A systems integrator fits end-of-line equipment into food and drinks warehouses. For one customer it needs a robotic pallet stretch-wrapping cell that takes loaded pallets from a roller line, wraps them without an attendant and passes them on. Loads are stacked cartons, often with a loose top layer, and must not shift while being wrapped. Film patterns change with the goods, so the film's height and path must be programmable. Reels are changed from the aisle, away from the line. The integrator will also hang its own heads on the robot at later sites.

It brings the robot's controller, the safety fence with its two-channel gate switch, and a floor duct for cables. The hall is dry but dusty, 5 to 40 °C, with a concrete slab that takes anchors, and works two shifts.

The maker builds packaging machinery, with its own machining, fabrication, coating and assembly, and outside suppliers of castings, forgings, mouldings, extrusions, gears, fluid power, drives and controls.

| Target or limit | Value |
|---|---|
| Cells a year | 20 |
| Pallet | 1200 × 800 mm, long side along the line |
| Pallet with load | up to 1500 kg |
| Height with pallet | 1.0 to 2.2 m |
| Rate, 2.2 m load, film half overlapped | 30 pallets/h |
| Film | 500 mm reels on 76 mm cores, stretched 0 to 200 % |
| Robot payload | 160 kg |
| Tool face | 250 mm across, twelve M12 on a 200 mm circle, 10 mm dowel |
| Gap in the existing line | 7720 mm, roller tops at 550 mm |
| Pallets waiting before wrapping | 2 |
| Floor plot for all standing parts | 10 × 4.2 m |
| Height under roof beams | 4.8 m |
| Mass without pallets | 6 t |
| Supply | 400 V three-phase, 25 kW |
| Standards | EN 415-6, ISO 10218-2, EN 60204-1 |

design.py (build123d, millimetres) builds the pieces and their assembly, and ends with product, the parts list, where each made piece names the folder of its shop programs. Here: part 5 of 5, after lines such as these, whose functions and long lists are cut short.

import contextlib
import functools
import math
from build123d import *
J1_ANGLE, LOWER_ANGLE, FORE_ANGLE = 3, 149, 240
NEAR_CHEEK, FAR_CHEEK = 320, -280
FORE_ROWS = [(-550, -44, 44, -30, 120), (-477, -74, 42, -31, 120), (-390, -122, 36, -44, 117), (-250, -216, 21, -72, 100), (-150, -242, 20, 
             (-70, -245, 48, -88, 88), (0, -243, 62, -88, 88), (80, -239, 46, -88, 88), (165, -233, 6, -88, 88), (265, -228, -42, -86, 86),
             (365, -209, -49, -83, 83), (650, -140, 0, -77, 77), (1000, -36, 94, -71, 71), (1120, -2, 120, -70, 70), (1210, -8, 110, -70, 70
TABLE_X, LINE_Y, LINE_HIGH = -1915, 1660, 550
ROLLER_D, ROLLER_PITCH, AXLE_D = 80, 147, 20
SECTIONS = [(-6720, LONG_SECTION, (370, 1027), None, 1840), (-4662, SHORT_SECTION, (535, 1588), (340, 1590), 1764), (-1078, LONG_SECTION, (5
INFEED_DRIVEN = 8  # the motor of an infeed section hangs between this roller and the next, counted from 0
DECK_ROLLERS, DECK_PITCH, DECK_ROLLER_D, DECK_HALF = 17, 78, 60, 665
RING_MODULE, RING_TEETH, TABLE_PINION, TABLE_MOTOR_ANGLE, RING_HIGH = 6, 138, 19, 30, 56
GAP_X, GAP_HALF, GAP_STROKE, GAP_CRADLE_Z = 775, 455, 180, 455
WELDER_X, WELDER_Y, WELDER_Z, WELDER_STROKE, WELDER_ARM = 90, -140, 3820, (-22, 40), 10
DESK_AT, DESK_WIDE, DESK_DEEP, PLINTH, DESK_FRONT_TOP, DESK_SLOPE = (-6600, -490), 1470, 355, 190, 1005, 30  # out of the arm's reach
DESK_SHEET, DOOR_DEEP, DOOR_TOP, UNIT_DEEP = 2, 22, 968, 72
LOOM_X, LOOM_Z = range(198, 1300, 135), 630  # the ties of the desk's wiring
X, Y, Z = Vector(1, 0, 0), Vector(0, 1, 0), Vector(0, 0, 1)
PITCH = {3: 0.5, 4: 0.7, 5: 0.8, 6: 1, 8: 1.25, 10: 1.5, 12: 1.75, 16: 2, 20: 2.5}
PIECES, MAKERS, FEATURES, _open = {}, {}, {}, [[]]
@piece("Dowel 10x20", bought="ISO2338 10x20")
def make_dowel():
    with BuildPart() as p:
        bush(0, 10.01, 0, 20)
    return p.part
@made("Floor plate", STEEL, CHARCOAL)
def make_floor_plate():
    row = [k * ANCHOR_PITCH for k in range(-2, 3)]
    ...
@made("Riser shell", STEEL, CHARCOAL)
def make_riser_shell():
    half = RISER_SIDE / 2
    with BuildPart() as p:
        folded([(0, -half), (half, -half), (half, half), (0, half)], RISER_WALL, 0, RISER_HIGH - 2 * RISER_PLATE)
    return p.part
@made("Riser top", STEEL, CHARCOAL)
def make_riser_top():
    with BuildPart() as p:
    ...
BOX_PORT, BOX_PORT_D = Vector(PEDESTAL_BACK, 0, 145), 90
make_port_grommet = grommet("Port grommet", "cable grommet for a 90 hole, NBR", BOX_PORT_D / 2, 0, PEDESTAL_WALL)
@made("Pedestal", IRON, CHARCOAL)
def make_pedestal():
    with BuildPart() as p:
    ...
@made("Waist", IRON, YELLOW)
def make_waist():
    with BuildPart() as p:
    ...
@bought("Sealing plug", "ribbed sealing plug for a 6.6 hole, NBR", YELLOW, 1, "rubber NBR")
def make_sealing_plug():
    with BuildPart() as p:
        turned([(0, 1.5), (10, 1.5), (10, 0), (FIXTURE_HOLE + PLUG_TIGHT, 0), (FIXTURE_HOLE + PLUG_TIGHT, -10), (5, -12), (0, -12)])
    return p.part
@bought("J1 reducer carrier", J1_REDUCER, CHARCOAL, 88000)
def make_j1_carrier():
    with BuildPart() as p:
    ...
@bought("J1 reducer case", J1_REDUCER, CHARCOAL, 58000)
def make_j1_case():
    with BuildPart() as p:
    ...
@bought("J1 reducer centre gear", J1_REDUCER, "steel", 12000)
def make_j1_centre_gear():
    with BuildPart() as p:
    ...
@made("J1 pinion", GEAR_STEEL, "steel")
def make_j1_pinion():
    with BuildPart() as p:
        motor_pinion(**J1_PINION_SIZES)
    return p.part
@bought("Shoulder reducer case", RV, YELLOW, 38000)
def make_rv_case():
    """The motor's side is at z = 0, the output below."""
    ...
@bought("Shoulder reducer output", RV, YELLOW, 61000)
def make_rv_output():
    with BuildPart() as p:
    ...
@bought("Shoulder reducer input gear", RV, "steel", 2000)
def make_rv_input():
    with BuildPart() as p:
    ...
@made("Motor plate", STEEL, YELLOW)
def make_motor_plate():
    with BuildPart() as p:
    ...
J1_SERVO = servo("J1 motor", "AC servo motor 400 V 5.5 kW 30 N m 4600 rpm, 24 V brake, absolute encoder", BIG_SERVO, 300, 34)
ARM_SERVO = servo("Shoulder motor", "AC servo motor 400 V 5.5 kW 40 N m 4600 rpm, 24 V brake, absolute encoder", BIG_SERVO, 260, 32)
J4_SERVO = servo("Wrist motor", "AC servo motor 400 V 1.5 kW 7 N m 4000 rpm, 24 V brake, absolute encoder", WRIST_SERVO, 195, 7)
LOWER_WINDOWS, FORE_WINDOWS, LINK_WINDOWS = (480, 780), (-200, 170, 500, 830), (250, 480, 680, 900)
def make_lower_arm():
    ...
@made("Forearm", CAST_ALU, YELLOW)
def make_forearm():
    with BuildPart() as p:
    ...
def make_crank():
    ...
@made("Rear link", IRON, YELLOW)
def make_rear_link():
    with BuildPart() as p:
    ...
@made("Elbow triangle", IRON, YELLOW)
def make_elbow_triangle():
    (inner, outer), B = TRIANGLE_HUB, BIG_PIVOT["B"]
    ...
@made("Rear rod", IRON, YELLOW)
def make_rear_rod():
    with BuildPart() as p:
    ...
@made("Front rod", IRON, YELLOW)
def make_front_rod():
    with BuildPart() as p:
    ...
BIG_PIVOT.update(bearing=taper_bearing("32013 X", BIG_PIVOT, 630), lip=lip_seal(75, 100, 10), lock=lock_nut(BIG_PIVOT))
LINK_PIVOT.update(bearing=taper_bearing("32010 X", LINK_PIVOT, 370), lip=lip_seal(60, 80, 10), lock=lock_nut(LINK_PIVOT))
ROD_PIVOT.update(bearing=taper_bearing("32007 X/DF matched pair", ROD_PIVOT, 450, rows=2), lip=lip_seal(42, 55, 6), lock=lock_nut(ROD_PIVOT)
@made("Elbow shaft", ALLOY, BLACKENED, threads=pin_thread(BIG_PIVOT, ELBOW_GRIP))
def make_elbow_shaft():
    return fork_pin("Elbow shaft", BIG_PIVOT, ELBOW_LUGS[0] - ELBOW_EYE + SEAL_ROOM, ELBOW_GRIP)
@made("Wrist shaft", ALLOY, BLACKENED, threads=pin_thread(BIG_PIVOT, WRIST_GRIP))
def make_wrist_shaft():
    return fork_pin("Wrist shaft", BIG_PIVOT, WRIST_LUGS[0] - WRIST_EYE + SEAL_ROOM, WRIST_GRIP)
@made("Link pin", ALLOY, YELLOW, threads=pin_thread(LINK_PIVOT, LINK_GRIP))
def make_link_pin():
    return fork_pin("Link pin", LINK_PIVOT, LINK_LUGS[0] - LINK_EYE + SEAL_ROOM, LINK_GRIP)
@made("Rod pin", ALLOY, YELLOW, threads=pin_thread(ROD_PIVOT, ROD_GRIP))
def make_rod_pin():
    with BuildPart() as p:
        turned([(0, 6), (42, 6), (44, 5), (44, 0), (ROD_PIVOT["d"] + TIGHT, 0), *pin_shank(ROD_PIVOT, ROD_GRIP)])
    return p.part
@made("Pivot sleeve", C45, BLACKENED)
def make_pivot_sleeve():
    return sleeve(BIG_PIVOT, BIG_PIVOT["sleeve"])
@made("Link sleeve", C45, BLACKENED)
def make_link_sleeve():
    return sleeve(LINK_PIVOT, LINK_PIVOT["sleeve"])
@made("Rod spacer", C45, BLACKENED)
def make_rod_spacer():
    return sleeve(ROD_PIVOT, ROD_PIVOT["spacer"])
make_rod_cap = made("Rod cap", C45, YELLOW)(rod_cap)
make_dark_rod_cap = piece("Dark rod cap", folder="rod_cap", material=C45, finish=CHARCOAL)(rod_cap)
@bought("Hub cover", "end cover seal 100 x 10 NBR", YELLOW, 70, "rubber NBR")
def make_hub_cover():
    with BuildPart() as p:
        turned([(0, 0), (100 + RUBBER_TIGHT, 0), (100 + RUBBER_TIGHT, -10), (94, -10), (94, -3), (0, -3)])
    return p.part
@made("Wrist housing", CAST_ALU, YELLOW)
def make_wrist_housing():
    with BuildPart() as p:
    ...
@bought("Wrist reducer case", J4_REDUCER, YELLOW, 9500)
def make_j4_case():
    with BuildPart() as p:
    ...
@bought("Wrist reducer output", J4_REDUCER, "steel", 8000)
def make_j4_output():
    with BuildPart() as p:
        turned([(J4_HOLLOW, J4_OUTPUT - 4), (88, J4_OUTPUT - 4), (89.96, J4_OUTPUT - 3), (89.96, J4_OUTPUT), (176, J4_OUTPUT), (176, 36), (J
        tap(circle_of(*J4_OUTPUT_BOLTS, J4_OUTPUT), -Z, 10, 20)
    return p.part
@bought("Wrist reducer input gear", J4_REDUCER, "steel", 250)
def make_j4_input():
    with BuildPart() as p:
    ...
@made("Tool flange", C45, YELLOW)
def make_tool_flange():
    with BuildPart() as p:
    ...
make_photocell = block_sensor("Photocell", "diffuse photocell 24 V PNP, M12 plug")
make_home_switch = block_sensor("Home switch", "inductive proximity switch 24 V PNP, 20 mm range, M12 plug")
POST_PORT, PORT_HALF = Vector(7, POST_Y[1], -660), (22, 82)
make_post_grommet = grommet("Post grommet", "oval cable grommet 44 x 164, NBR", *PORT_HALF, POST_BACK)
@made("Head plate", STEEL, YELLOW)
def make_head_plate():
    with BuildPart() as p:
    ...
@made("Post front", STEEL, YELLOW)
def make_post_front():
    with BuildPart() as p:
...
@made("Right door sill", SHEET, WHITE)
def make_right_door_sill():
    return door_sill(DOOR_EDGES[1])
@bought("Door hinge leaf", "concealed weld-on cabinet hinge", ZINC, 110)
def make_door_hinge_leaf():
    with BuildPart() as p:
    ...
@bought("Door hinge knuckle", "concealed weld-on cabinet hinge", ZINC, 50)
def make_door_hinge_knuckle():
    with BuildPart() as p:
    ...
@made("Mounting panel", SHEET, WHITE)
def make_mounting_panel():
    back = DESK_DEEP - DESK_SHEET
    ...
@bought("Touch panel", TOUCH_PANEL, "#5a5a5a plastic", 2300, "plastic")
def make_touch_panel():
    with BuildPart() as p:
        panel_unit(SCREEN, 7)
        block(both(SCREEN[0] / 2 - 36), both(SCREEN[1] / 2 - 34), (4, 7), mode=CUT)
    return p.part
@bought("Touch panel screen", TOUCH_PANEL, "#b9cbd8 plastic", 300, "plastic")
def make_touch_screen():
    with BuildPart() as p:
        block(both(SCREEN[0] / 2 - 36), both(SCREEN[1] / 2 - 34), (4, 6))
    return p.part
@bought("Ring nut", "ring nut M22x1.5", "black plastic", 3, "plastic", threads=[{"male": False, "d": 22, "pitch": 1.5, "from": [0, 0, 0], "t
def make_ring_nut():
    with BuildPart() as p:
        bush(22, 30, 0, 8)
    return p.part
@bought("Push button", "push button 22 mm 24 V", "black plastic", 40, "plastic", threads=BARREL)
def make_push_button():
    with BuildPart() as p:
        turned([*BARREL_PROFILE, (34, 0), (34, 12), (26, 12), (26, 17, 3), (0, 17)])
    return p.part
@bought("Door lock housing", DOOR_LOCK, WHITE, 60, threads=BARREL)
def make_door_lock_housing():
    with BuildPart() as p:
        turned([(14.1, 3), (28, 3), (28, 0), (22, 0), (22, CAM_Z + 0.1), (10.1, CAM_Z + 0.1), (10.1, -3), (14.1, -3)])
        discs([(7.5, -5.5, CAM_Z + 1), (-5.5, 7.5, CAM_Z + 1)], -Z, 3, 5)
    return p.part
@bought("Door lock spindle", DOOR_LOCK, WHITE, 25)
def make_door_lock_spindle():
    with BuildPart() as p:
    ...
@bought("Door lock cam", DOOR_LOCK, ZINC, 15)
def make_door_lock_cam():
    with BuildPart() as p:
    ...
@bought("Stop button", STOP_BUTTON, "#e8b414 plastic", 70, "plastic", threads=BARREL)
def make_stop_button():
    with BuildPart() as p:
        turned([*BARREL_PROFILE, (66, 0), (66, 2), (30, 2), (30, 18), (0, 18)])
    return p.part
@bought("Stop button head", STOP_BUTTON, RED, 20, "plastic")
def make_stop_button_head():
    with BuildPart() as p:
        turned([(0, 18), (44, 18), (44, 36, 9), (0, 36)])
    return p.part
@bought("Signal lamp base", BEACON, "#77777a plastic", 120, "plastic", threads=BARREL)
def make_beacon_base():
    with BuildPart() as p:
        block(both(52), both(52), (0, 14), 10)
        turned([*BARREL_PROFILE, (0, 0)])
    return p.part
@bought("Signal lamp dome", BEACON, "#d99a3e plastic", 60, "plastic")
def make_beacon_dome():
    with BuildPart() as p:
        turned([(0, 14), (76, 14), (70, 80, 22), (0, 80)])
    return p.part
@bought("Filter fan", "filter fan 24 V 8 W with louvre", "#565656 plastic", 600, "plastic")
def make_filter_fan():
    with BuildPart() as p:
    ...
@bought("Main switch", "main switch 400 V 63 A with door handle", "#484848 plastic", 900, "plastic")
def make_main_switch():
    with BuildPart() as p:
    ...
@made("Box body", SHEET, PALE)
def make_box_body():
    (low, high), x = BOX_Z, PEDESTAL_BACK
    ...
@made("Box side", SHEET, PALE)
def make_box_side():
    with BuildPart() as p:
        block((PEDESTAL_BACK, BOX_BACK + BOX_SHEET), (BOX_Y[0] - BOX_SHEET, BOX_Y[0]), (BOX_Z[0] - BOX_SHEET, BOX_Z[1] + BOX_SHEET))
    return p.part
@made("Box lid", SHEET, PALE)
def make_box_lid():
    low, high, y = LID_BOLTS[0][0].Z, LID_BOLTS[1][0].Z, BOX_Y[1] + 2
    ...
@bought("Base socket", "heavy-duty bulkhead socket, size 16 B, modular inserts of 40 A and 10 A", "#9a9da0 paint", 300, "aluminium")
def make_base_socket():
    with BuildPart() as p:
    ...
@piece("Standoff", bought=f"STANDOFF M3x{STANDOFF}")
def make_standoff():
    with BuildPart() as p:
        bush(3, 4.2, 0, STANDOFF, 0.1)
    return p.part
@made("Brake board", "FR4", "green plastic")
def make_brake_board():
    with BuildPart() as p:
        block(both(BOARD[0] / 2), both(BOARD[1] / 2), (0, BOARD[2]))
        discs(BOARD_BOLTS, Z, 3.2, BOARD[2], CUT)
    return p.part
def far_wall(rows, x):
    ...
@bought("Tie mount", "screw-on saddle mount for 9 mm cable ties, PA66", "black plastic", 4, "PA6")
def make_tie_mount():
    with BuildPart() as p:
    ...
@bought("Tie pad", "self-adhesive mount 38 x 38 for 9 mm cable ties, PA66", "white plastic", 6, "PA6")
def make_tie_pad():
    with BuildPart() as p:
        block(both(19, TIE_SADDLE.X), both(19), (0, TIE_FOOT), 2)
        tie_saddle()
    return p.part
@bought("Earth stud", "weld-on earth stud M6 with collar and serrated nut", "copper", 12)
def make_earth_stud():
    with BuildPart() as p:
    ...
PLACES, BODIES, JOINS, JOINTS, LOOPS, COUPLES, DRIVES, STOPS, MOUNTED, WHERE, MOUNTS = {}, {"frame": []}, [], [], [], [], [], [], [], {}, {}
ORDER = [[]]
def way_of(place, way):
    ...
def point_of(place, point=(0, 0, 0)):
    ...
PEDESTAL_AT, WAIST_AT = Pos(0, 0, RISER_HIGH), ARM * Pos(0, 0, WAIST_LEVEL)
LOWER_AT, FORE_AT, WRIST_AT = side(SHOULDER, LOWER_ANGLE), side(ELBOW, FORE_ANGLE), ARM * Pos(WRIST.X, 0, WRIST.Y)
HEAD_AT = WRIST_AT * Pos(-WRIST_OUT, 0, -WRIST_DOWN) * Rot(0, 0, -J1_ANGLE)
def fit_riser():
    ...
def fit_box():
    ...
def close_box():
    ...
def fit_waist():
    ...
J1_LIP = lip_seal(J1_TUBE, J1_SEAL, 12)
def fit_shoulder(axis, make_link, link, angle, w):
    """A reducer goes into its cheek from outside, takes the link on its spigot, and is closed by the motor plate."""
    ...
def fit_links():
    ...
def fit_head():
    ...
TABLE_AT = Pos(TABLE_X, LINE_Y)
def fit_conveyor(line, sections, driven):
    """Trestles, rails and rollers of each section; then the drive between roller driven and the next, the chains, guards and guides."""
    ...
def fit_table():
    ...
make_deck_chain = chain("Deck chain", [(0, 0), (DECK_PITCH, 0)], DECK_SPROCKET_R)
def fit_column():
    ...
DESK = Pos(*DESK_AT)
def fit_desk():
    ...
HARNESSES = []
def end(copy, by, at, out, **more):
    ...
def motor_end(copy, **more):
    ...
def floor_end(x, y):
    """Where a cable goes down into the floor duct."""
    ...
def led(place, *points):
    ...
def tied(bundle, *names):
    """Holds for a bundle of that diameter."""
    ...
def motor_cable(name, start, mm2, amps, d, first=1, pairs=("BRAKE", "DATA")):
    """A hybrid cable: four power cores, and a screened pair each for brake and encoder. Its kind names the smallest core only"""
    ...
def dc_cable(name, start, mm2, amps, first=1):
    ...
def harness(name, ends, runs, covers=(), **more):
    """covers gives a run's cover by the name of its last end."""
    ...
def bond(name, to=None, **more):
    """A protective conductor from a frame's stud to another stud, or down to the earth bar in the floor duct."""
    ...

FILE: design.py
def wire_arm():
    """Six cables twist in the hollow of J1. Three go on through the links, tied on each pivot's axis, and two of these twist in the hollow of J4."""
    motors = {"J1": "J1 motor stator-1", "J2": "Shoulder motor stator-1", "J3": "Shoulder motor stator-2", "J4": "Wrist motor stator-1",
              "stretch 1": "Stretch motor case-1", "stretch 2": "Stretch motor case-2"}
    sizes = 3 * [(4, 18, 13)] + 3 * [(0.75, 3.5, 8)]
    ends = {"base": end("Base socket-1", "heavy-duty 54", -Z * 14, -Z, amps=40, mm2=6), "board": {"board": "Brake board-1", "ref": "J1"},
            **{name: motor_end(copy, keyed="cable length") for name, copy in motors.items()}}
    holds = {**tied(30, "pedestal"), **tied(21, "waist far"), **tied(12, "waist near"), **tied(14, "horn", "post foot", "post"), **tied(8, "film frame"),
             **tied(17, "waist front", "shoulder", "lower arm", "elbow", "forearm top", "forearm end", "wrist")}
    holds["shoulder"]["after"] = MOUNTS["lower arm"]
    rising = lambda x, y: ["pedestal", *led(PEDESTAL_AT, (50, y, 115), (x, y, 300)), *led(WAIST_AT, (x, y, -60), (2 * x, 2 * y, 50))]
    enter, leave = (Vector(far_wall(FORE_ROWS, x)) for x in FORE_WINDOWS[2:])
    runs = [["base", *led(PEDESTAL_AT, (420, 0, 190), (480, -40, 280)), "board"],
            ["base", *led(PEDESTAL_AT, BOX_PORT - Z * 15), "pedestal"],
            [*rising(8, 16), "waist far"], [*rising(4, -18), "waist near"], [*rising(-18, -2), "waist front"],
            ["waist far", *led(WAIST_AT, (0, 370, 110), (80, 440, 160), (151, 370, 199)), "J1"],
            ["waist far", *led(WAIST_AT, (-5, 300, 120), (-50, 375, 270), (-150, 378, 348)), "J2"],
            ["waist near", *led(WAIST_AT, (-60, -290, 140), (-90, -400, 270), (-170, -418, 348)), "J3"],
            ["waist front", *led(WAIST_AT, (-270, -8, 130), (-355, 0, 250)), "shoulder"],
            ["shoulder", *led(LOWER_AT, (165, 60, 52), (300, 70, 50), (600, 75, -70), (LOWER_WINDOWS[1], 80, -145)), "lower arm"],
            ["lower arm", *led(LOWER_AT, (1070, -30, -175), (1150, -72, -184)), "elbow"],
            ["elbow", *led(FORE_AT, (180, -90, -155)), "forearm top"],
            ["forearm top", *led(FORE_AT, enter + Z * 6, (enter + leave) / 2 + Z * 45, leave + Z * 6), "forearm end"],
            ["forearm end", *led(FORE_AT, (1140, 35, -145)), "wrist"],
            ["wrist", *led(WRIST_AT, (-90, 240, -65), (-200, 330, -10), (-258, 290, 72)), "J4"],
            ["wrist", *led(WRIST_AT, (-150, 193, -75), (-320, 170, 10), (-350, 100, 160), (-300, 0, 215), (-262, -34, 160)), "horn"],
            ["horn", *led(HEAD_AT, (0, -10, 140), (0, 0, -20), (0, 0, -480), (0, POST_PORT.Y - 3, POST_PORT.Z)), "post foot"],
            ["post foot", *led(HEAD_AT, (-25, 70, -900), (31, 70, -960), (87, 70, -900), (62, 70, -790)), "post"],
            ["post", *led(HEAD_AT, (75, 85, -260), (150, 200, -180)), "stretch 1"],
            ["post", *led(HEAD_AT, (85, 85, -285), (120, 150, -255)), "film frame"],
            ["film frame", *led(HEAD_AT, (225, 370, -210)), "stretch 2"]]
    cables = [motor_cable(name, "base", *size, first=8 * k + 1, pairs=("BRAKE", "DATA")[k > 3:]) for k, (name, size) in enumerate(zip(motors, sizes))]
    wires = [["+24V", "base.49", "board.1", "0.75 mm2 red", 4], ["GND", "base.50", "board.2", "0.75 mm2 blue", 0.1]]
    for k in range(4):
        wires += [[f"J{k + 1}_RELEASE", f"base.{51 + k}", f"board.{3 + 2 * k}", "0.5 mm2 grey", 0.1], [f"J{k + 1}_BRAKE+", f"base.{8 * k + 5}", f"board.{4 + 2 * k}", "0.5 mm2 white", 1]]
    harness("Arm", ends, runs, {"board": "braid"}, holds=holds, cables=cables, wires=wires, after=MOUNTS["film frame"])
    bond("riser earth")


def wire_press():
    """Two cables hang in a loop at the side of the column; the second goes on through the slip ring to the welder."""
    ends = {"duct": floor_end(TABLE_X + 40, LINE_Y + 1510), "spin": motor_end("Spin motor case-1"), "rings": end("Spin motor case-1", "M12 power 3", (0, -92, 75), -Y)}
    runs = [["duct", "column foot", "column low", "column high", "column top", *led(TABLE_AT, (65, 1424, 2510), (132, 1440, 2550), (200, 1455, 2500)), "loop",
             *led(TABLE_AT, (229, 1325, 2170)), "carriage", *led(TABLE_AT, (234, 1165, 3780), (230, 1020, 3975)), "boom",
             *led(TABLE_AT, (228, 690, 4070), (150, 590, 4125)), "bridge", "spin"],
            ["bridge", *led(TABLE_AT, (40, 350, 4135), (140, 200, 4100), (178, 60, 4030)), "rings"]]
    harness("Boom", ends, runs, holds=tied(14, "column foot", "column low", "column high", "column top", "loop", "carriage", "boom", "bridge"),
            cables=[motor_cable("spin", "duct", 0.75, 1.2, 8, pairs=("DATA",)), dc_cable("rings", "duct", 1.5, 6.5, first=7)])
    ends = {"rings": end("Spin motor shaft-1", "lead", (0, -20, -60), -Y), "cylinder": end("Welder cylinder body-1", "M12 power 3", (0, 0, 0), -Z),
            "bar": end("Welding bar-1", "lead", (BAR_X[1], BAR_Y - 10, BAR_Z), X)}
    runs = [["rings", *led(TABLE_AT, (75, -15, 3865)), "cylinder"],
            ["rings", *led(TABLE_AT, (170, -20, 3850), (250, -150, 3740)), "press", *led(TABLE_AT, (255, -410, 3690), (230, -520, 3620)), "bar"]]
    harness("Welder", ends, runs, holds=tied(7, "press"), cables=[dc_cable("cylinder", "rings", 0.5, 2), dc_cable("bar", "rings", 0.75, 6)])
    bond("column earth")


def wire_line():
    """Each drive and sensor of the line has a cable of its own down to the floor duct."""
    harness("Deck", {"rings": end("Slip ring rotor-1", "lead", Z * RING_HIGH, Z), "roller": end("Motor roller axle-1", "M12 power 3", (0, AXLE_D / 2, 457), Y)},
            [["rings", *led(TABLE_AT, (0, 60, 428)), "deck", *led(TABLE_AT, (0, 425, 413)), "roller"]],
            holds=tied(7, "deck"), cables=[dc_cable("roller", "rings", 1.5, 9)], after="Motor roller axle-1")

    def drop(name, plug, cable, aside=None, via=()):
        at, out = Vector(plug["at"]), Vector(plug["out"])
        foot = at + (Vector(aside) if aside else out * 140)
        harness(name.capitalize(), {name: plug, "duct": floor_end(foot.X, foot.Y)}, [[name, *led(Pos(at), *via), "duct"]], cables=[cable],
                after=plug["on"].replace("Table motor case-1", "@table frame"))

    for name, copy, amps, pairs, aside in (("infeed", "Conveyor motor case-1", 2, (), None), ("entry", "Conveyor motor case-2", 2, (), None),
                                           ("outfeed", "Conveyor motor case-3", 2, (), None),
                                           ("table", "Table motor case-1", 6.5, ("BRAKE", "DATA"), None), ("lift", "Lift motor case-1", 3.5, ("BRAKE", "DATA"), (-70, 140))):
        drop(name, motor_end(copy), motor_cable(name, "duct", 1.5, amps, 9, pairs=pairs), aside)
    for k, name in enumerate(("infeed photocell", "entry photocell", "outfeed photocell"), len(GAP_EYES) + 1):
        drop(name, end(f"Photocell-{k}", "M12 3", (0, 25, 24), Y), dc_cable(name, "duct", 0.34, 0.1), (-80, 440), [(-90, 60, -40)])
    drop("home switch", end("Home switch-1", "M12 3", (0, 25, 24), Y), dc_cable("home switch", "duct", 0.34, 0.1))
    bond("table earth", after="@table frame")
    bond("infeed earth")
    bond("entry earth")
    bond("outfeed earth")
    for k in (1, 2):
        drop(f"gap lift {k}", end(f"Gap cylinder body-{k}", "M12 power 3", (0, 100, 120), Y), dc_cable(f"gap lift {k}", "duct", 0.75, 4.5))
        drop(f"gap photocell {k}", end(f"Photocell-{k}", "M12 3", (0, 25, 24), Y), dc_cable(f"gap photocell {k}", "duct", 0.34, 0.1))
    drop("slip ring", end("Slip ring stator-1", "lead", -Z * 90, -Z), dc_cable("slip ring", "duct", 1.5, 9))

def wire_desk():
    """One loom runs along the mounting panel, and each unit's wires leave it at the nearest tie."""
    ends = {"mains": floor_end(DESK_AT[0] + 910, DESK_AT[1] + 215), "field": floor_end(DESK_AT[0] + 975, DESK_AT[1] + 215)}
    for name, _, _, high, deep, _, places in SWITCHGEAR:
        for k, (_, z) in enumerate(places, 1):
            out = Y if z < LOOM_Z else -Y
            ends[f"{name} {k}"] = end(f"{name}-{k}", "ferrule", out * (high / 2) + Z * (deep - 25), out, row=[1, 0, 0], pitch=6)
    for name in ("Main switch", "Touch panel", "Push button", "Stop button", "Signal lamp base", "Filter fan"):
        ends.update({f"{name} {k + 1}": end(f"{name}-{k + 1}", "ferrule", -Z * UNIT_DEEP, -Z, row=way_of(place, X), pitch=5) for k, place in enumerate(PLACES[name])})
    loom = [f"desk {x}" for x in LOOM_X]
    holds = {**tied(14, *loom), **tied(7, "left side", "left door", "fan"), **tied(20, "right side", "right door", "switch")}
    nearest = lambda e: min(loom, key=lambda h: abs(abs(holds[h]["at"][0] - e["at"][0]) - 65))
    wires, pins = [], {name: [] for name in ends}

    def connect(net, size, amps, *units):
        for unit in units:
            pins[unit].append(net)
        wires.extend([net, f"{a}.{len(pins[a])}", f"{b}.{len(pins[b])}", size, amps] for a, b in zip(units, units[1:]))

    inverters, buttons = ([name for name in ends if name.startswith(kind)] for kind in ("Inverter", "Push button"))
    for phase in ("L1", "L2", "L3"):
        connect(phase, "4 mm2 black", 16, "mains", "Main switch 1")
        connect(f"{phase}_ON", "4 mm2 black", 16, "Main switch 1", "Circuit breaker 1")
        connect(f"{phase}_FUSED", "4 mm2 black", 16, "Power supply 1", "Circuit breaker 1", "Contactor 1")
        connect(f"{phase}_K1", "4 mm2 black", 14, "Contactor 1", "Contactor 2")
        connect(f"{phase}_DRIVES", "4 mm2 black", 14, "Contactor 2", *inverters)
    connect("PE", "4 mm2 green-yellow", 0, "mains", "Earth terminal 1", "Power supply 1", *inverters[::-1])
    connect("+24V", "1.5 mm2 red", 4, "Filter fan 1", "Touch panel 1", *buttons, "Power supply 1", "Controller 1", "Safety relay 1", "Filter fan 2")
    connect("0V", "1.5 mm2 blue", 4, "Signal lamp base 1", "Filter fan 1", "Contactor 2", "Contactor 1", "Touch panel 1", "Contactor 3", "Power supply 1", "Controller 1", "Safety relay 1", "Filter fan 2")
    connect("FIELD_24V", "6 mm2 red", 18, "Power supply 1", "Contactor 3")
    connect("FIELD_DRIVES", "6 mm2 red", 18, "Contactor 3", "field")
    connect("FIELD_0V", "6 mm2 blue", 18, "Power supply 1", "field")
    connect("FIELD_SENSORS", "0.75 mm2 red", 1, "Controller 1", "field")
    for k in (1, 2):
        connect(f"STOP{k}_OUT", "0.75 mm2 orange", 0.1, "Safety relay 1", "Stop button 1")
        connect(f"STOP{k}_GUARD", "0.75 mm2 orange", 0.1, "Stop button 1", "field")
        connect(f"STOP{k}_IN", "0.75 mm2 orange", 0.1, "field", "Safety relay 1")
        connect(f"ARM_STOP{k}", "0.75 mm2 orange", 0.1, "Safety relay 1", "field")
    for k in (1, 2, 3):
        connect(f"COIL{k}", "0.75 mm2 orange", 0.3, "Safety relay 1", f"Contactor {k}")
    for k, button in enumerate(buttons, 1):
        connect(f"BUTTON{k}", "0.75 mm2 grey", 0.1, "Controller 1", button)
    connect("LAMP", "0.75 mm2 grey", 0.2, "Controller 1", "Signal lamp base 1")
    for net, colour in (("BUS_A", "green"), ("BUS_B", "white")):
        connect(net, f"0.5 mm2 {colour}", 0.1, "field", "Controller 1", "Touch panel 1", *inverters[::-1])
    leads = {name: [[e["at"][0], DESK_AT[1] + 170, z] for z in (LOOM_Z + 50, e["at"][2] - 110)] for name, e in ends.items() if e["at"][2] > DOOR_TOP}
    doors = [[loom[0], *led(DESK, (90, 270, 570), (30, 170, 460), (18, 85, 490)), "left side", "left door", *led(DESK, (100, 70, 890), (240, 165, 820)), "Filter fan 1"],
             [loom[-1], *led(DESK, (1390, 280, 600), (1435, 190, 480), (1440, 100, 465)), "right side", "right door", *led(DESK, (1385, 25, 885)), "switch",
              *led(DESK, (1130, 70, 890), (1040, 180, 820), (1022, 160, 745)), "Main switch 1"],
             ["switch", *led(DESK, (1190, 20, 850), (1180, 18, 720)), "fan", *led(DESK, (1200, 80, 470), (1270, 150, 380)), "Filter fan 2"]]
    branches = [[nearest(e), *leads.get(name, ()), name] for name, e in ends.items() if name not in [run[-1] for run in doors]]
    covers = {name: "conduit 16" if name in ("mains", "Main switch 1") else "grey sleeve" for name in ends}
    harness("Desk", ends, [loom, *branches, *doors], covers, holds=holds, wires=wires, after=MOUNTS["right side"])
    for hand in ("left", "right"):
        bond(f"{hand} door earth", f"{hand} side earth")
    for name, amps, unit, x in (("table", 6.5, "Inverter-1", 36), ("lift", 3.5, "Inverter-2", 36), ("spin", 1.2, "Inverter-3", 36), ("outfeed", 2, "Inverter-4", 36),
                                ("infeed", 2, "Inverter pair-1", 0), ("entry", 2, "Inverter pair-1", 36)):
        plug = end(unit, "pluggable 5.08 4", (x, -130, 135), -Y, row=[1, 0, 0], keyed="label")
        harness(f"{name.capitalize()} feeder", {name: plug, "duct": floor_end(*plug["at"][:2])}, [[name, "duct"]], cables=[motor_cable(name, "duct", 1.5, amps, 9, pairs=())],
                after="Ring nut-7")


def fit_cell():
    fit_riser()
    fit_box()
    fit_waist()
    fit_shoulder("J2", make_lower_arm, "lower arm", LOWER_ANGLE, FAR_CHEEK)
    fit_shoulder("J3", make_crank, "crank", FORE_ANGLE - 180, NEAR_CHEEK)
    fit_links()
    fit_head()
    close_box()
    fit_table()
    fit_column()
    fit_conveyor("infeed", SECTIONS[:1], INFEED_DRIVEN)
    fit_conveyor("entry", SECTIONS[1:2], INFEED_DRIVEN)
    fit_conveyor("outfeed", SECTIONS[2:], 0)
    fit_desk()
    wire_arm()
    wire_press()
    wire_line()
    wire_desk()


def wrapping(turns):
    """Table and press turn together, and the second roller stretches the film by running twice as fast as the first."""
    return {"table": 360 * turns, "press spin": 360 * turns, "reel": 900 * turns, "stretch roller 1": 1500 * turns, "stretch roller 2": -3000 * turns}


SHOW = [{"move": {"infeed": 540, "entry": 540, "deck roller 9": 720, "J1": 25, "J4": -60}, "seconds": 1},
        {"move": {"gap lift 1": -GAP_STROKE, "gap lift 2": -GAP_STROKE, "lift": -1200, "J1": -3, "J4": 10}, "seconds": 1.2},
        {"move": {**wrapping(1), "J2": -36, "J3": -41}, "seconds": 1.6},
        {"move": {**wrapping(2), "J2": 0, "J3": 0}, "seconds": 1.6},
        {"move": {"welder": WELDER_STROKE[0]}, "seconds": 0.3},
        {"move": {"welder": 0, "gap lift 1": 0, "gap lift 2": 0, "lift": 0, "J1": 0, "J4": 0, "outfeed": 540, "deck roller 9": 1440}, "seconds": 1}]


def copies(name):
    return [place * MAKERS[name]() for place in PLACES[name]]


def listed(name):
    """A piece's entry, with the threads that are tapped in it."""
    tapped = [{"male": False, "d": f["m"], "pitch": PITCH[f["m"]], "from": list(p), "to": list(p - f["out"] * f["thread"])}
              for f in FEATURES[name] if f["kind"] == "tap" for p in f["points"]]
    threads = PIECES[name].get("threads", []) + tapped
    return {**PIECES[name], **({"threads": threads} if threads else {})}


if __name__ == "__main__":
    fit_cell()
    assembly = Compound(children=[
        *copies("Floor plate"),  # Floor plate
        *copies("Riser shell"),  # Riser shell
        *copies("Riser top"),  # Riser top
        *copies("Pedestal"),  # Pedestal
        *copies("Box body"),  # Box body
        *copies("Box side"),  # Box side
        *copies("Brake board"),  # Brake board
        *copies("Waist"),  # Waist
        *copies("J1 pinion"),  # J1 pinion
        *copies("Lower arm"),  # Lower arm
        *copies("Motor plate"),  # Motor plate
        *copies("Crank"),  # Crank
        *copies("Forearm"),  # Forearm
        *copies("Elbow shaft"),  # Elbow shaft
        *copies("Pivot sleeve"),  # Pivot sleeve
        *copies("Rear link"),  # Rear link
        *copies("Link pin"),  # Link pin
        *copies("Link sleeve"),  # Link sleeve
        *copies("Wrist housing"),  # Wrist housing
        *copies("Tool flange"),  # Tool flange
        *copies("Wrist shaft"),  # Wrist shaft
        *copies("Elbow triangle"),  # Elbow triangle
        *copies("Front rod"),  # Front rod
        *copies("Rod spacer"),  # Rod spacer
        *copies("Rod pin"),  # Rod pin
        *copies("Rod cap"),  # Rod cap
        *copies("Dark rod cap"),  # Dark rod cap
        *copies("Rear rod"),  # Rear rod
        *copies("Head plate"),  # Head plate
        *copies("Post back"),  # Post back
        *copies("Post side"),  # Post side
        *copies("Post wrap"),  # Post wrap
        *copies("Post front"),  # Post front
        *copies("Frame spacer"),  # Frame spacer
        *copies("Upright"),  # Upright
        *copies("Frame top"),  # Frame top
        *copies("Stretch tube"),  # Stretch tube
        *copies("Stretch cover"),  # Stretch cover
        *copies("Drive hub"),  # Drive hub
        *copies("Journal hub"),  # Journal hub
        *copies("Frame bottom"),  # Frame bottom
        *copies("Gate"),  # Gate
        *copies("Gate post"),  # Gate post
        *copies("Gate bracket"),  # Gate bracket
        *copies("Film guide tube"),  # Film guide tube
        *copies("Tube lid"),  # Tube lid
        *copies("Gate post lid"),  # Gate post lid
        *copies("Wiper plate"),  # Wiper plate
        *copies("Film guard"),  # Film guard
        *copies("Box lid"),  # Box lid
        *copies("Table end"),  # Table end
        *copies("Table beam"),  # Table beam
        *copies("Table end lid"),  # Table end lid
        *copies("Table leg"),  # Table leg
        *copies("Table foot"),  # Table foot
        *copies("Table plate"),  # Table plate
        *copies("Table motor plate"),  # Table motor plate
        *copies("Table pinion"),  # Table pinion
        *copies("Deck plate"),  # Deck plate
        *copies("Deck chain rail"),  # Deck chain rail
        *copies("Deck rail"),  # Deck rail
        *copies("Cylinder foot"),  # Cylinder foot
        *copies("Gap cradle"),  # Gap cradle
        *copies("Cradle rib"),  # Cradle rib
        *copies("Column foot"),  # Column foot
        *copies("Column shell"),  # Column shell
        *copies("Lift plate"),  # Lift plate
        *copies("Column front"),  # Column front
        *copies("Column cap"),  # Column cap
        *copies("Pulley cheek"),  # Pulley cheek
        *copies("Cable arm"),  # Cable arm
        *copies("Carriage plate"),  # Carriage plate
        *copies("Boom floor"),  # Boom floor
        *copies("Left boom side"),  # Left boom side
        *copies("Right boom side"),  # Right boom side
        *copies("Boom bridge"),  # Boom bridge
        *copies("Boom cable arm"),  # Boom cable arm
        *copies("Belt block"),  # Belt block
        *copies("Spreader"),  # Spreader
        *copies("Press hub"),  # Press hub
        *copies("Press plate"),  # Press plate
        *copies("Welding anvil"),  # Welding anvil
        *copies("Welder post"),  # Welder post
        *copies("Press pad"),  # Press pad
        *copies("Welder arm"),  # Welder arm
        *copies("Foot cover"),  # Foot cover
        *copies("Foot cover lid"),  # Foot cover lid
        *copies("Cross tube"),  # Cross tube
        *copies("Leg"),  # Leg
        *copies("Leg cap"),  # Leg cap
        *copies("Leg sole"),  # Leg sole
        *copies("Long near rail"),  # Long near rail
        *copies("Long far rail"),  # Long far rail
        *copies("Short near rail"),  # Short near rail
        *copies("Short far rail"),  # Short far rail
        *copies("Motor bracket"),  # Motor bracket
        *copies("Drive guard"),  # Drive guard
        *copies("Long chain guard"),  # Long chain guard
        *copies("Sensor bracket"),  # Sensor bracket
        *copies("Short chain guard"),  # Short chain guard
        *copies("Guide bar"),  # Guide bar
        *copies("Guide rod"),  # Guide rod
        *copies("Guide holder"),  # Guide holder
        *copies("Plinth half"),  # Plinth half
        *copies("Plinth tie"),  # Plinth tie
        *copies("Desk back"),  # Desk back
        *copies("Mounting panel"),  # Mounting panel
        *copies("Desk left side"),  # Desk left side
        *copies("Desk right side"),  # Desk right side
        *copies("Mullion"),  # Mullion
        *copies("Desk top"),  # Desk top
        *copies("Left door"),  # Left door
        *copies("Left door sill"),  # Left door sill
        *copies("Right door"),  # Right door
        *copies("Right door sill"),  # Right door sill
        *copies("Earth stud"),  # Earth stud
        *copies("Port grommet"),  # Port grommet
        *copies("Tie mount"),  # Tie mount
        *copies("Standoff"),  # Standoff
        *copies("Base socket"),  # Base socket
        *copies("Lip seal 130"),  # Lip seal 130
        *copies("Sealing plug"),  # Sealing plug
        *copies("O-ring 516"),  # O-ring 516
        *copies("J1 reducer carrier"),  # J1 reducer carrier
        *copies("J1 reducer case"),  # J1 reducer case
        *copies("J1 reducer centre gear"),  # J1 reducer centre gear
        *copies("O-ring 114"),  # O-ring 114
        *copies("J1 motor stator"),  # J1 motor stator
        *copies("J1 motor rotor"),  # J1 motor rotor
        *copies("J1 motor encoder"),  # J1 motor encoder
        *copies("Shoulder reducer case"),  # Shoulder reducer case
        *copies("Shoulder reducer output"),  # Shoulder reducer output
        *copies("O-ring 327"),  # O-ring 327
        *copies("Shoulder motor stator"),  # Shoulder motor stator
        *copies("Shoulder motor rotor"),  # Shoulder motor rotor
        *copies("Shoulder motor encoder"),  # Shoulder motor encoder
        *copies("Shoulder reducer input gear"),  # Shoulder reducer input gear
        *copies("Bearing 32013 cone"),  # Bearing 32013 cone
        *copies("Bearing 32013 cup"),  # Bearing 32013 cup
        *copies("Lip seal 75"),  # Lip seal 75
        *copies("Bearing 32010 cone"),  # Bearing 32010 cone
        *copies("Bearing 32010 cup"),  # Bearing 32010 cup
        *copies("Lip seal 60"),  # Lip seal 60
        *copies("Locknut KM9"),  # Locknut KM9
        *copies("Wrist reducer case"),  # Wrist reducer case
        *copies("Wrist reducer output"),  # Wrist reducer output
        *copies("Wrist motor stator"),  # Wrist motor stator
        *copies("Wrist motor rotor"),  # Wrist motor rotor
        *copies("Wrist motor encoder"),  # Wrist motor encoder
        *copies("Wrist reducer input gear"),  # Wrist reducer input gear
        *copies("Locknut KM12"),  # Locknut KM12
        *copies("Lip seal 42"),  # Lip seal 42
        *copies("Bearing 32007 cone"),  # Bearing 32007 cone
        *copies("Bearing 32007 cup"),  # Bearing 32007 cup
        *copies("Locknut KM6"),  # Locknut KM6
        *copies("Hub cover"),  # Hub cover
        *copies("Weld nut"),  # Weld nut
        *copies("Post grommet"),  # Post grommet
        *copies("Film idler tube"),  # Film idler tube
        *copies("Film idler axle"),  # Film idler axle
        *copies("Stretch motor case"),  # Stretch motor case
        *copies("Stretch motor shaft"),  # Stretch motor shaft
        *copies("Flange bearing housing"),  # Flange bearing housing
        *copies("Flange bearing ring"),  # Flange bearing ring
        *copies("Reel mandrel tube"),  # Reel mandrel tube
        *copies("Reel mandrel axle"),  # Reel mandrel axle
        *copies("Film reel"),  # Film reel
        *copies("Table motor case"),  # Table motor case
        *copies("Table motor shaft"),  # Table motor shaft
        *copies("Slewing inner ring"),  # Slewing inner ring
        *copies("Slewing gear ring"),  # Slewing gear ring
        *copies("Slip ring stator"),  # Slip ring stator
        *copies("Slip ring rotor"),  # Slip ring rotor
        *copies("Home switch"),  # Home switch
        *copies("Deck roller tube"),  # Deck roller tube
        *copies("Deck roller axle"),  # Deck roller axle
        *copies("Motor roller tube"),  # Motor roller tube
        *copies("Motor roller axle"),  # Motor roller axle
        *copies("Gap cylinder body"),  # Gap cylinder body
        *copies("Gap cylinder slide"),  # Gap cylinder slide
        *copies("Gap roller tube"),  # Gap roller tube
        *copies("Gap roller axle"),  # Gap roller axle
        *copies("Lift motor case"),  # Lift motor case
        *copies("Lift motor shaft"),  # Lift motor shaft
        *copies("Lift pulley"),  # Lift pulley
        *copies("Guideway rail"),  # Guideway rail
        *copies("Guideway runner"),  # Guideway runner
        *copies("Lift buffer"),  # Lift buffer
        *copies("Return pulley wheel"),  # Return pulley wheel
        *copies("Return pulley axle"),  # Return pulley axle
        *copies("Fall catch"),  # Fall catch
        *copies("Belt clamp"),  # Belt clamp
        *copies("Lift belt"),  # Lift belt
        *copies("Spin motor case"),  # Spin motor case
        *copies("Spin motor shaft"),  # Spin motor shaft
        *copies("Welder cylinder body"),  # Welder cylinder body
        *copies("Welder cylinder slide"),  # Welder cylinder slide
        *copies("Welding bar"),  # Welding bar
        *copies("Levelling foot"),  # Levelling foot
        *copies("Line roller tube"),  # Line roller tube
        *copies("Line roller axle"),  # Line roller axle
        *copies("Conveyor motor case"),  # Conveyor motor case
        *copies("Conveyor motor shaft"),  # Conveyor motor shaft
        *copies("Drive sprocket"),  # Drive sprocket
        *copies("Photocell"),  # Photocell
        *copies("Inverter pair"),  # Inverter pair
        *copies("Inverter"),  # Inverter
        *copies("Power supply"),  # Power supply
        *copies("Controller"),  # Controller
        *copies("Safety relay"),  # Safety relay
        *copies("Contactor"),  # Contactor
        *copies("Circuit breaker"),  # Circuit breaker
        *copies("Earth terminal"),  # Earth terminal

        *copies("Touch panel"),  # Touch panel
        *copies("Touch panel screen"),  # Touch panel screen
        *copies("Signal lamp base"),  # Signal lamp base
        *copies("Signal lamp dome"),  # Signal lamp dome
        *copies("Stop button"),  # Stop button
        *copies("Stop button head"),  # Stop button head
        *copies("Push button"),  # Push button
        *copies("Ring nut"),  # Ring nut
        *copies("Door hinge leaf"),  # Door hinge leaf
        *copies("Door hinge knuckle"),  # Door hinge knuckle
        *copies("Tie pad"),  # Tie pad
        *copies("Filter fan"),  # Filter fan
        *copies("Door lock housing"),  # Door lock housing
        *copies("Door lock spindle"),  # Door lock spindle
        *copies("Door lock cam"),  # Door lock cam
        *copies("Main switch"),  # Main switch
        *copies("Button screw M6x12"),  # Button screw M6x12
        *copies("Cap screw M20x60"),  # Cap screw M20x60
        *copies("Cap screw M3x8"),  # Cap screw M3x8
        *copies("Cap screw M4x12"),  # Cap screw M4x12
        *copies("Nut M4"),  # Nut M4
        *copies("Cap screw M8x12"),  # Cap screw M8x12
        *copies("Cap screw M12x60"),  # Cap screw M12x60
        *copies("Cap screw M16x65"),  # Cap screw M16x65
        *copies("Set screw M8x10"),  # Set screw M8x10
        *copies("Cap screw M12x35"),  # Cap screw M12x35
        *copies("Cap screw M16x180"),  # Cap screw M16x180
        *copies("Cap screw M12x70"),  # Cap screw M12x70
        *copies("Cap screw M12x30"),  # Cap screw M12x30
        *copies("Countersunk screw M8x25"),  # Countersunk screw M8x25
        *copies("Countersunk screw M8x20"),  # Countersunk screw M8x20
        *copies("Cap screw M8x35"),  # Cap screw M8x35
        *copies("Set screw M6x6"),  # Set screw M6x6
        *copies("Cap screw M8x25"),  # Cap screw M8x25
        *copies("Countersunk screw M10x35"),  # Countersunk screw M10x35
        *copies("Dowel 10x20"),  # Dowel 10x20
        *copies("Countersunk screw M5x16"),  # Countersunk screw M5x16
        *copies("Cap screw M10x140"),  # Cap screw M10x140
        *copies("Cap screw M10x25"),  # Cap screw M10x25
        *copies("Cap screw M10x30"),  # Cap screw M10x30
        *copies("Nut M10"),  # Nut M10
        *copies("Set screw M5x5"),  # Set screw M5x5
        *copies("Button screw M3x6"),  # Button screw M3x6
        *copies("Countersunk screw M12x35"),  # Countersunk screw M12x35
        *copies("Cap screw M12x50"),  # Cap screw M12x50
        *copies("Cap screw M6x20"),  # Cap screw M6x20
        *copies("Cap screw M5x16"),  # Cap screw M5x16
        *copies("Cap screw M8x16"),  # Cap screw M8x16
        *copies("Button screw M10x20"),  # Button screw M10x20
        *copies("Deck chain"),  # Deck chain
        *copies("Cap screw M6x80"),  # Cap screw M6x80
        *copies("Cap screw M8x20"),  # Cap screw M8x20
        *copies("Countersunk screw M10x30"),  # Countersunk screw M10x30
        *copies("Cap screw M10x55"),  # Cap screw M10x55
        *copies("Cap screw M16x45"),  # Cap screw M16x45
        *copies("Button screw M6x10"),  # Button screw M6x10
        *copies("Countersunk screw M6x20"),  # Countersunk screw M6x20
        *copies("Cap screw M6x55"),  # Cap screw M6x55
        *copies("Cap screw M8x30"),  # Cap screw M8x30
        *copies("Nut M20"),  # Nut M20
        *copies("Cap screw M6x16"),  # Cap screw M6x16
        *copies("Drive chain"),  # Drive chain
        *copies("Line chain"),  # Line chain
        *copies("Cap screw M6x12"),  # Cap screw M6x12
        *copies("Cap screw M5x10"),  # Cap screw M5x10
        *copies("Button screw M4x8"),  # Button screw M4x8
        *copies("Button screw M5x10"),  # Button screw M5x10
    ])

    product = {
        "name": "Robotic pallet stretch-wrapping cell",
        "yearly": 20,
        "pieces": {name: listed(name) for name in PLACES},
        "bodies": BODIES,
        "joins": JOINS,
        "joints": JOINTS,
        "stops": STOPS,
        "loops": LOOPS,
        "couples": COUPLES,
        "drives": DRIVES,
        # 160 kg is the arm's rating, and the film head with its reel is that load: it asks 5.7 kN m of J2 and 2.8 of J3.
        "tools": [{"on": "Tool flange-1", "at": point_of(HEAD_AT), "payload_kg": 160}],
        # Arm: its controller stands apart and reaches the base socket. Six drives at 400 V (18 A for J1 to J3, 3.5 A for J4 and each stretch roller)
        #   and their encoder links run in one hybrid cable each. 24 V, 4 A, goes through a fuse and four relays on the brake board to the brakes,
        #   which return to the controller's 0 V.
        # Line, 400 V, 16 A from the mains: main switch, breaker, two contactors in series, four inverters for table, lift, spin and outfeed,
        #   and a two-axis one for the infeed's two sections,
        #   whose feeders go through the floor duct. The duct belongs to the building: each cable in it is drawn as two, which end open at the floor
        # Line, 24 V, 30 A from the desk's supply: 4 A for controller, panel, buttons, lamp, fans and coils,
        #   home switch and encoders; 18 A through a third contactor for motor roller and welder (each through a slip ring), gap cylinders and the line's brakes.
        # Stop: the button and the switch of the site's fence lie in series in two channels. The safety relay drops all three contactors and stops the arm's controller.
        # Earth: riser, column, table and conveyors each have a stud and a wire to the duct, and each door a strap.
        "harnesses": HARNESSES,
        "order": ORDER[0],
        "show": SHOW,
        "carries": [{"on": [f"Deck roller tube-{k}" for k in range(2, DECK_ROLLERS - 1)], "newtons": 14700}],
        "spec": {"grams": 5200000, "volts": 400, "watts": 25000},
        "stands": False,
        "mounted": MOUNTED,  # anchored to the floor; the gap cylinders bear on it, and their feet take the anchors
    }
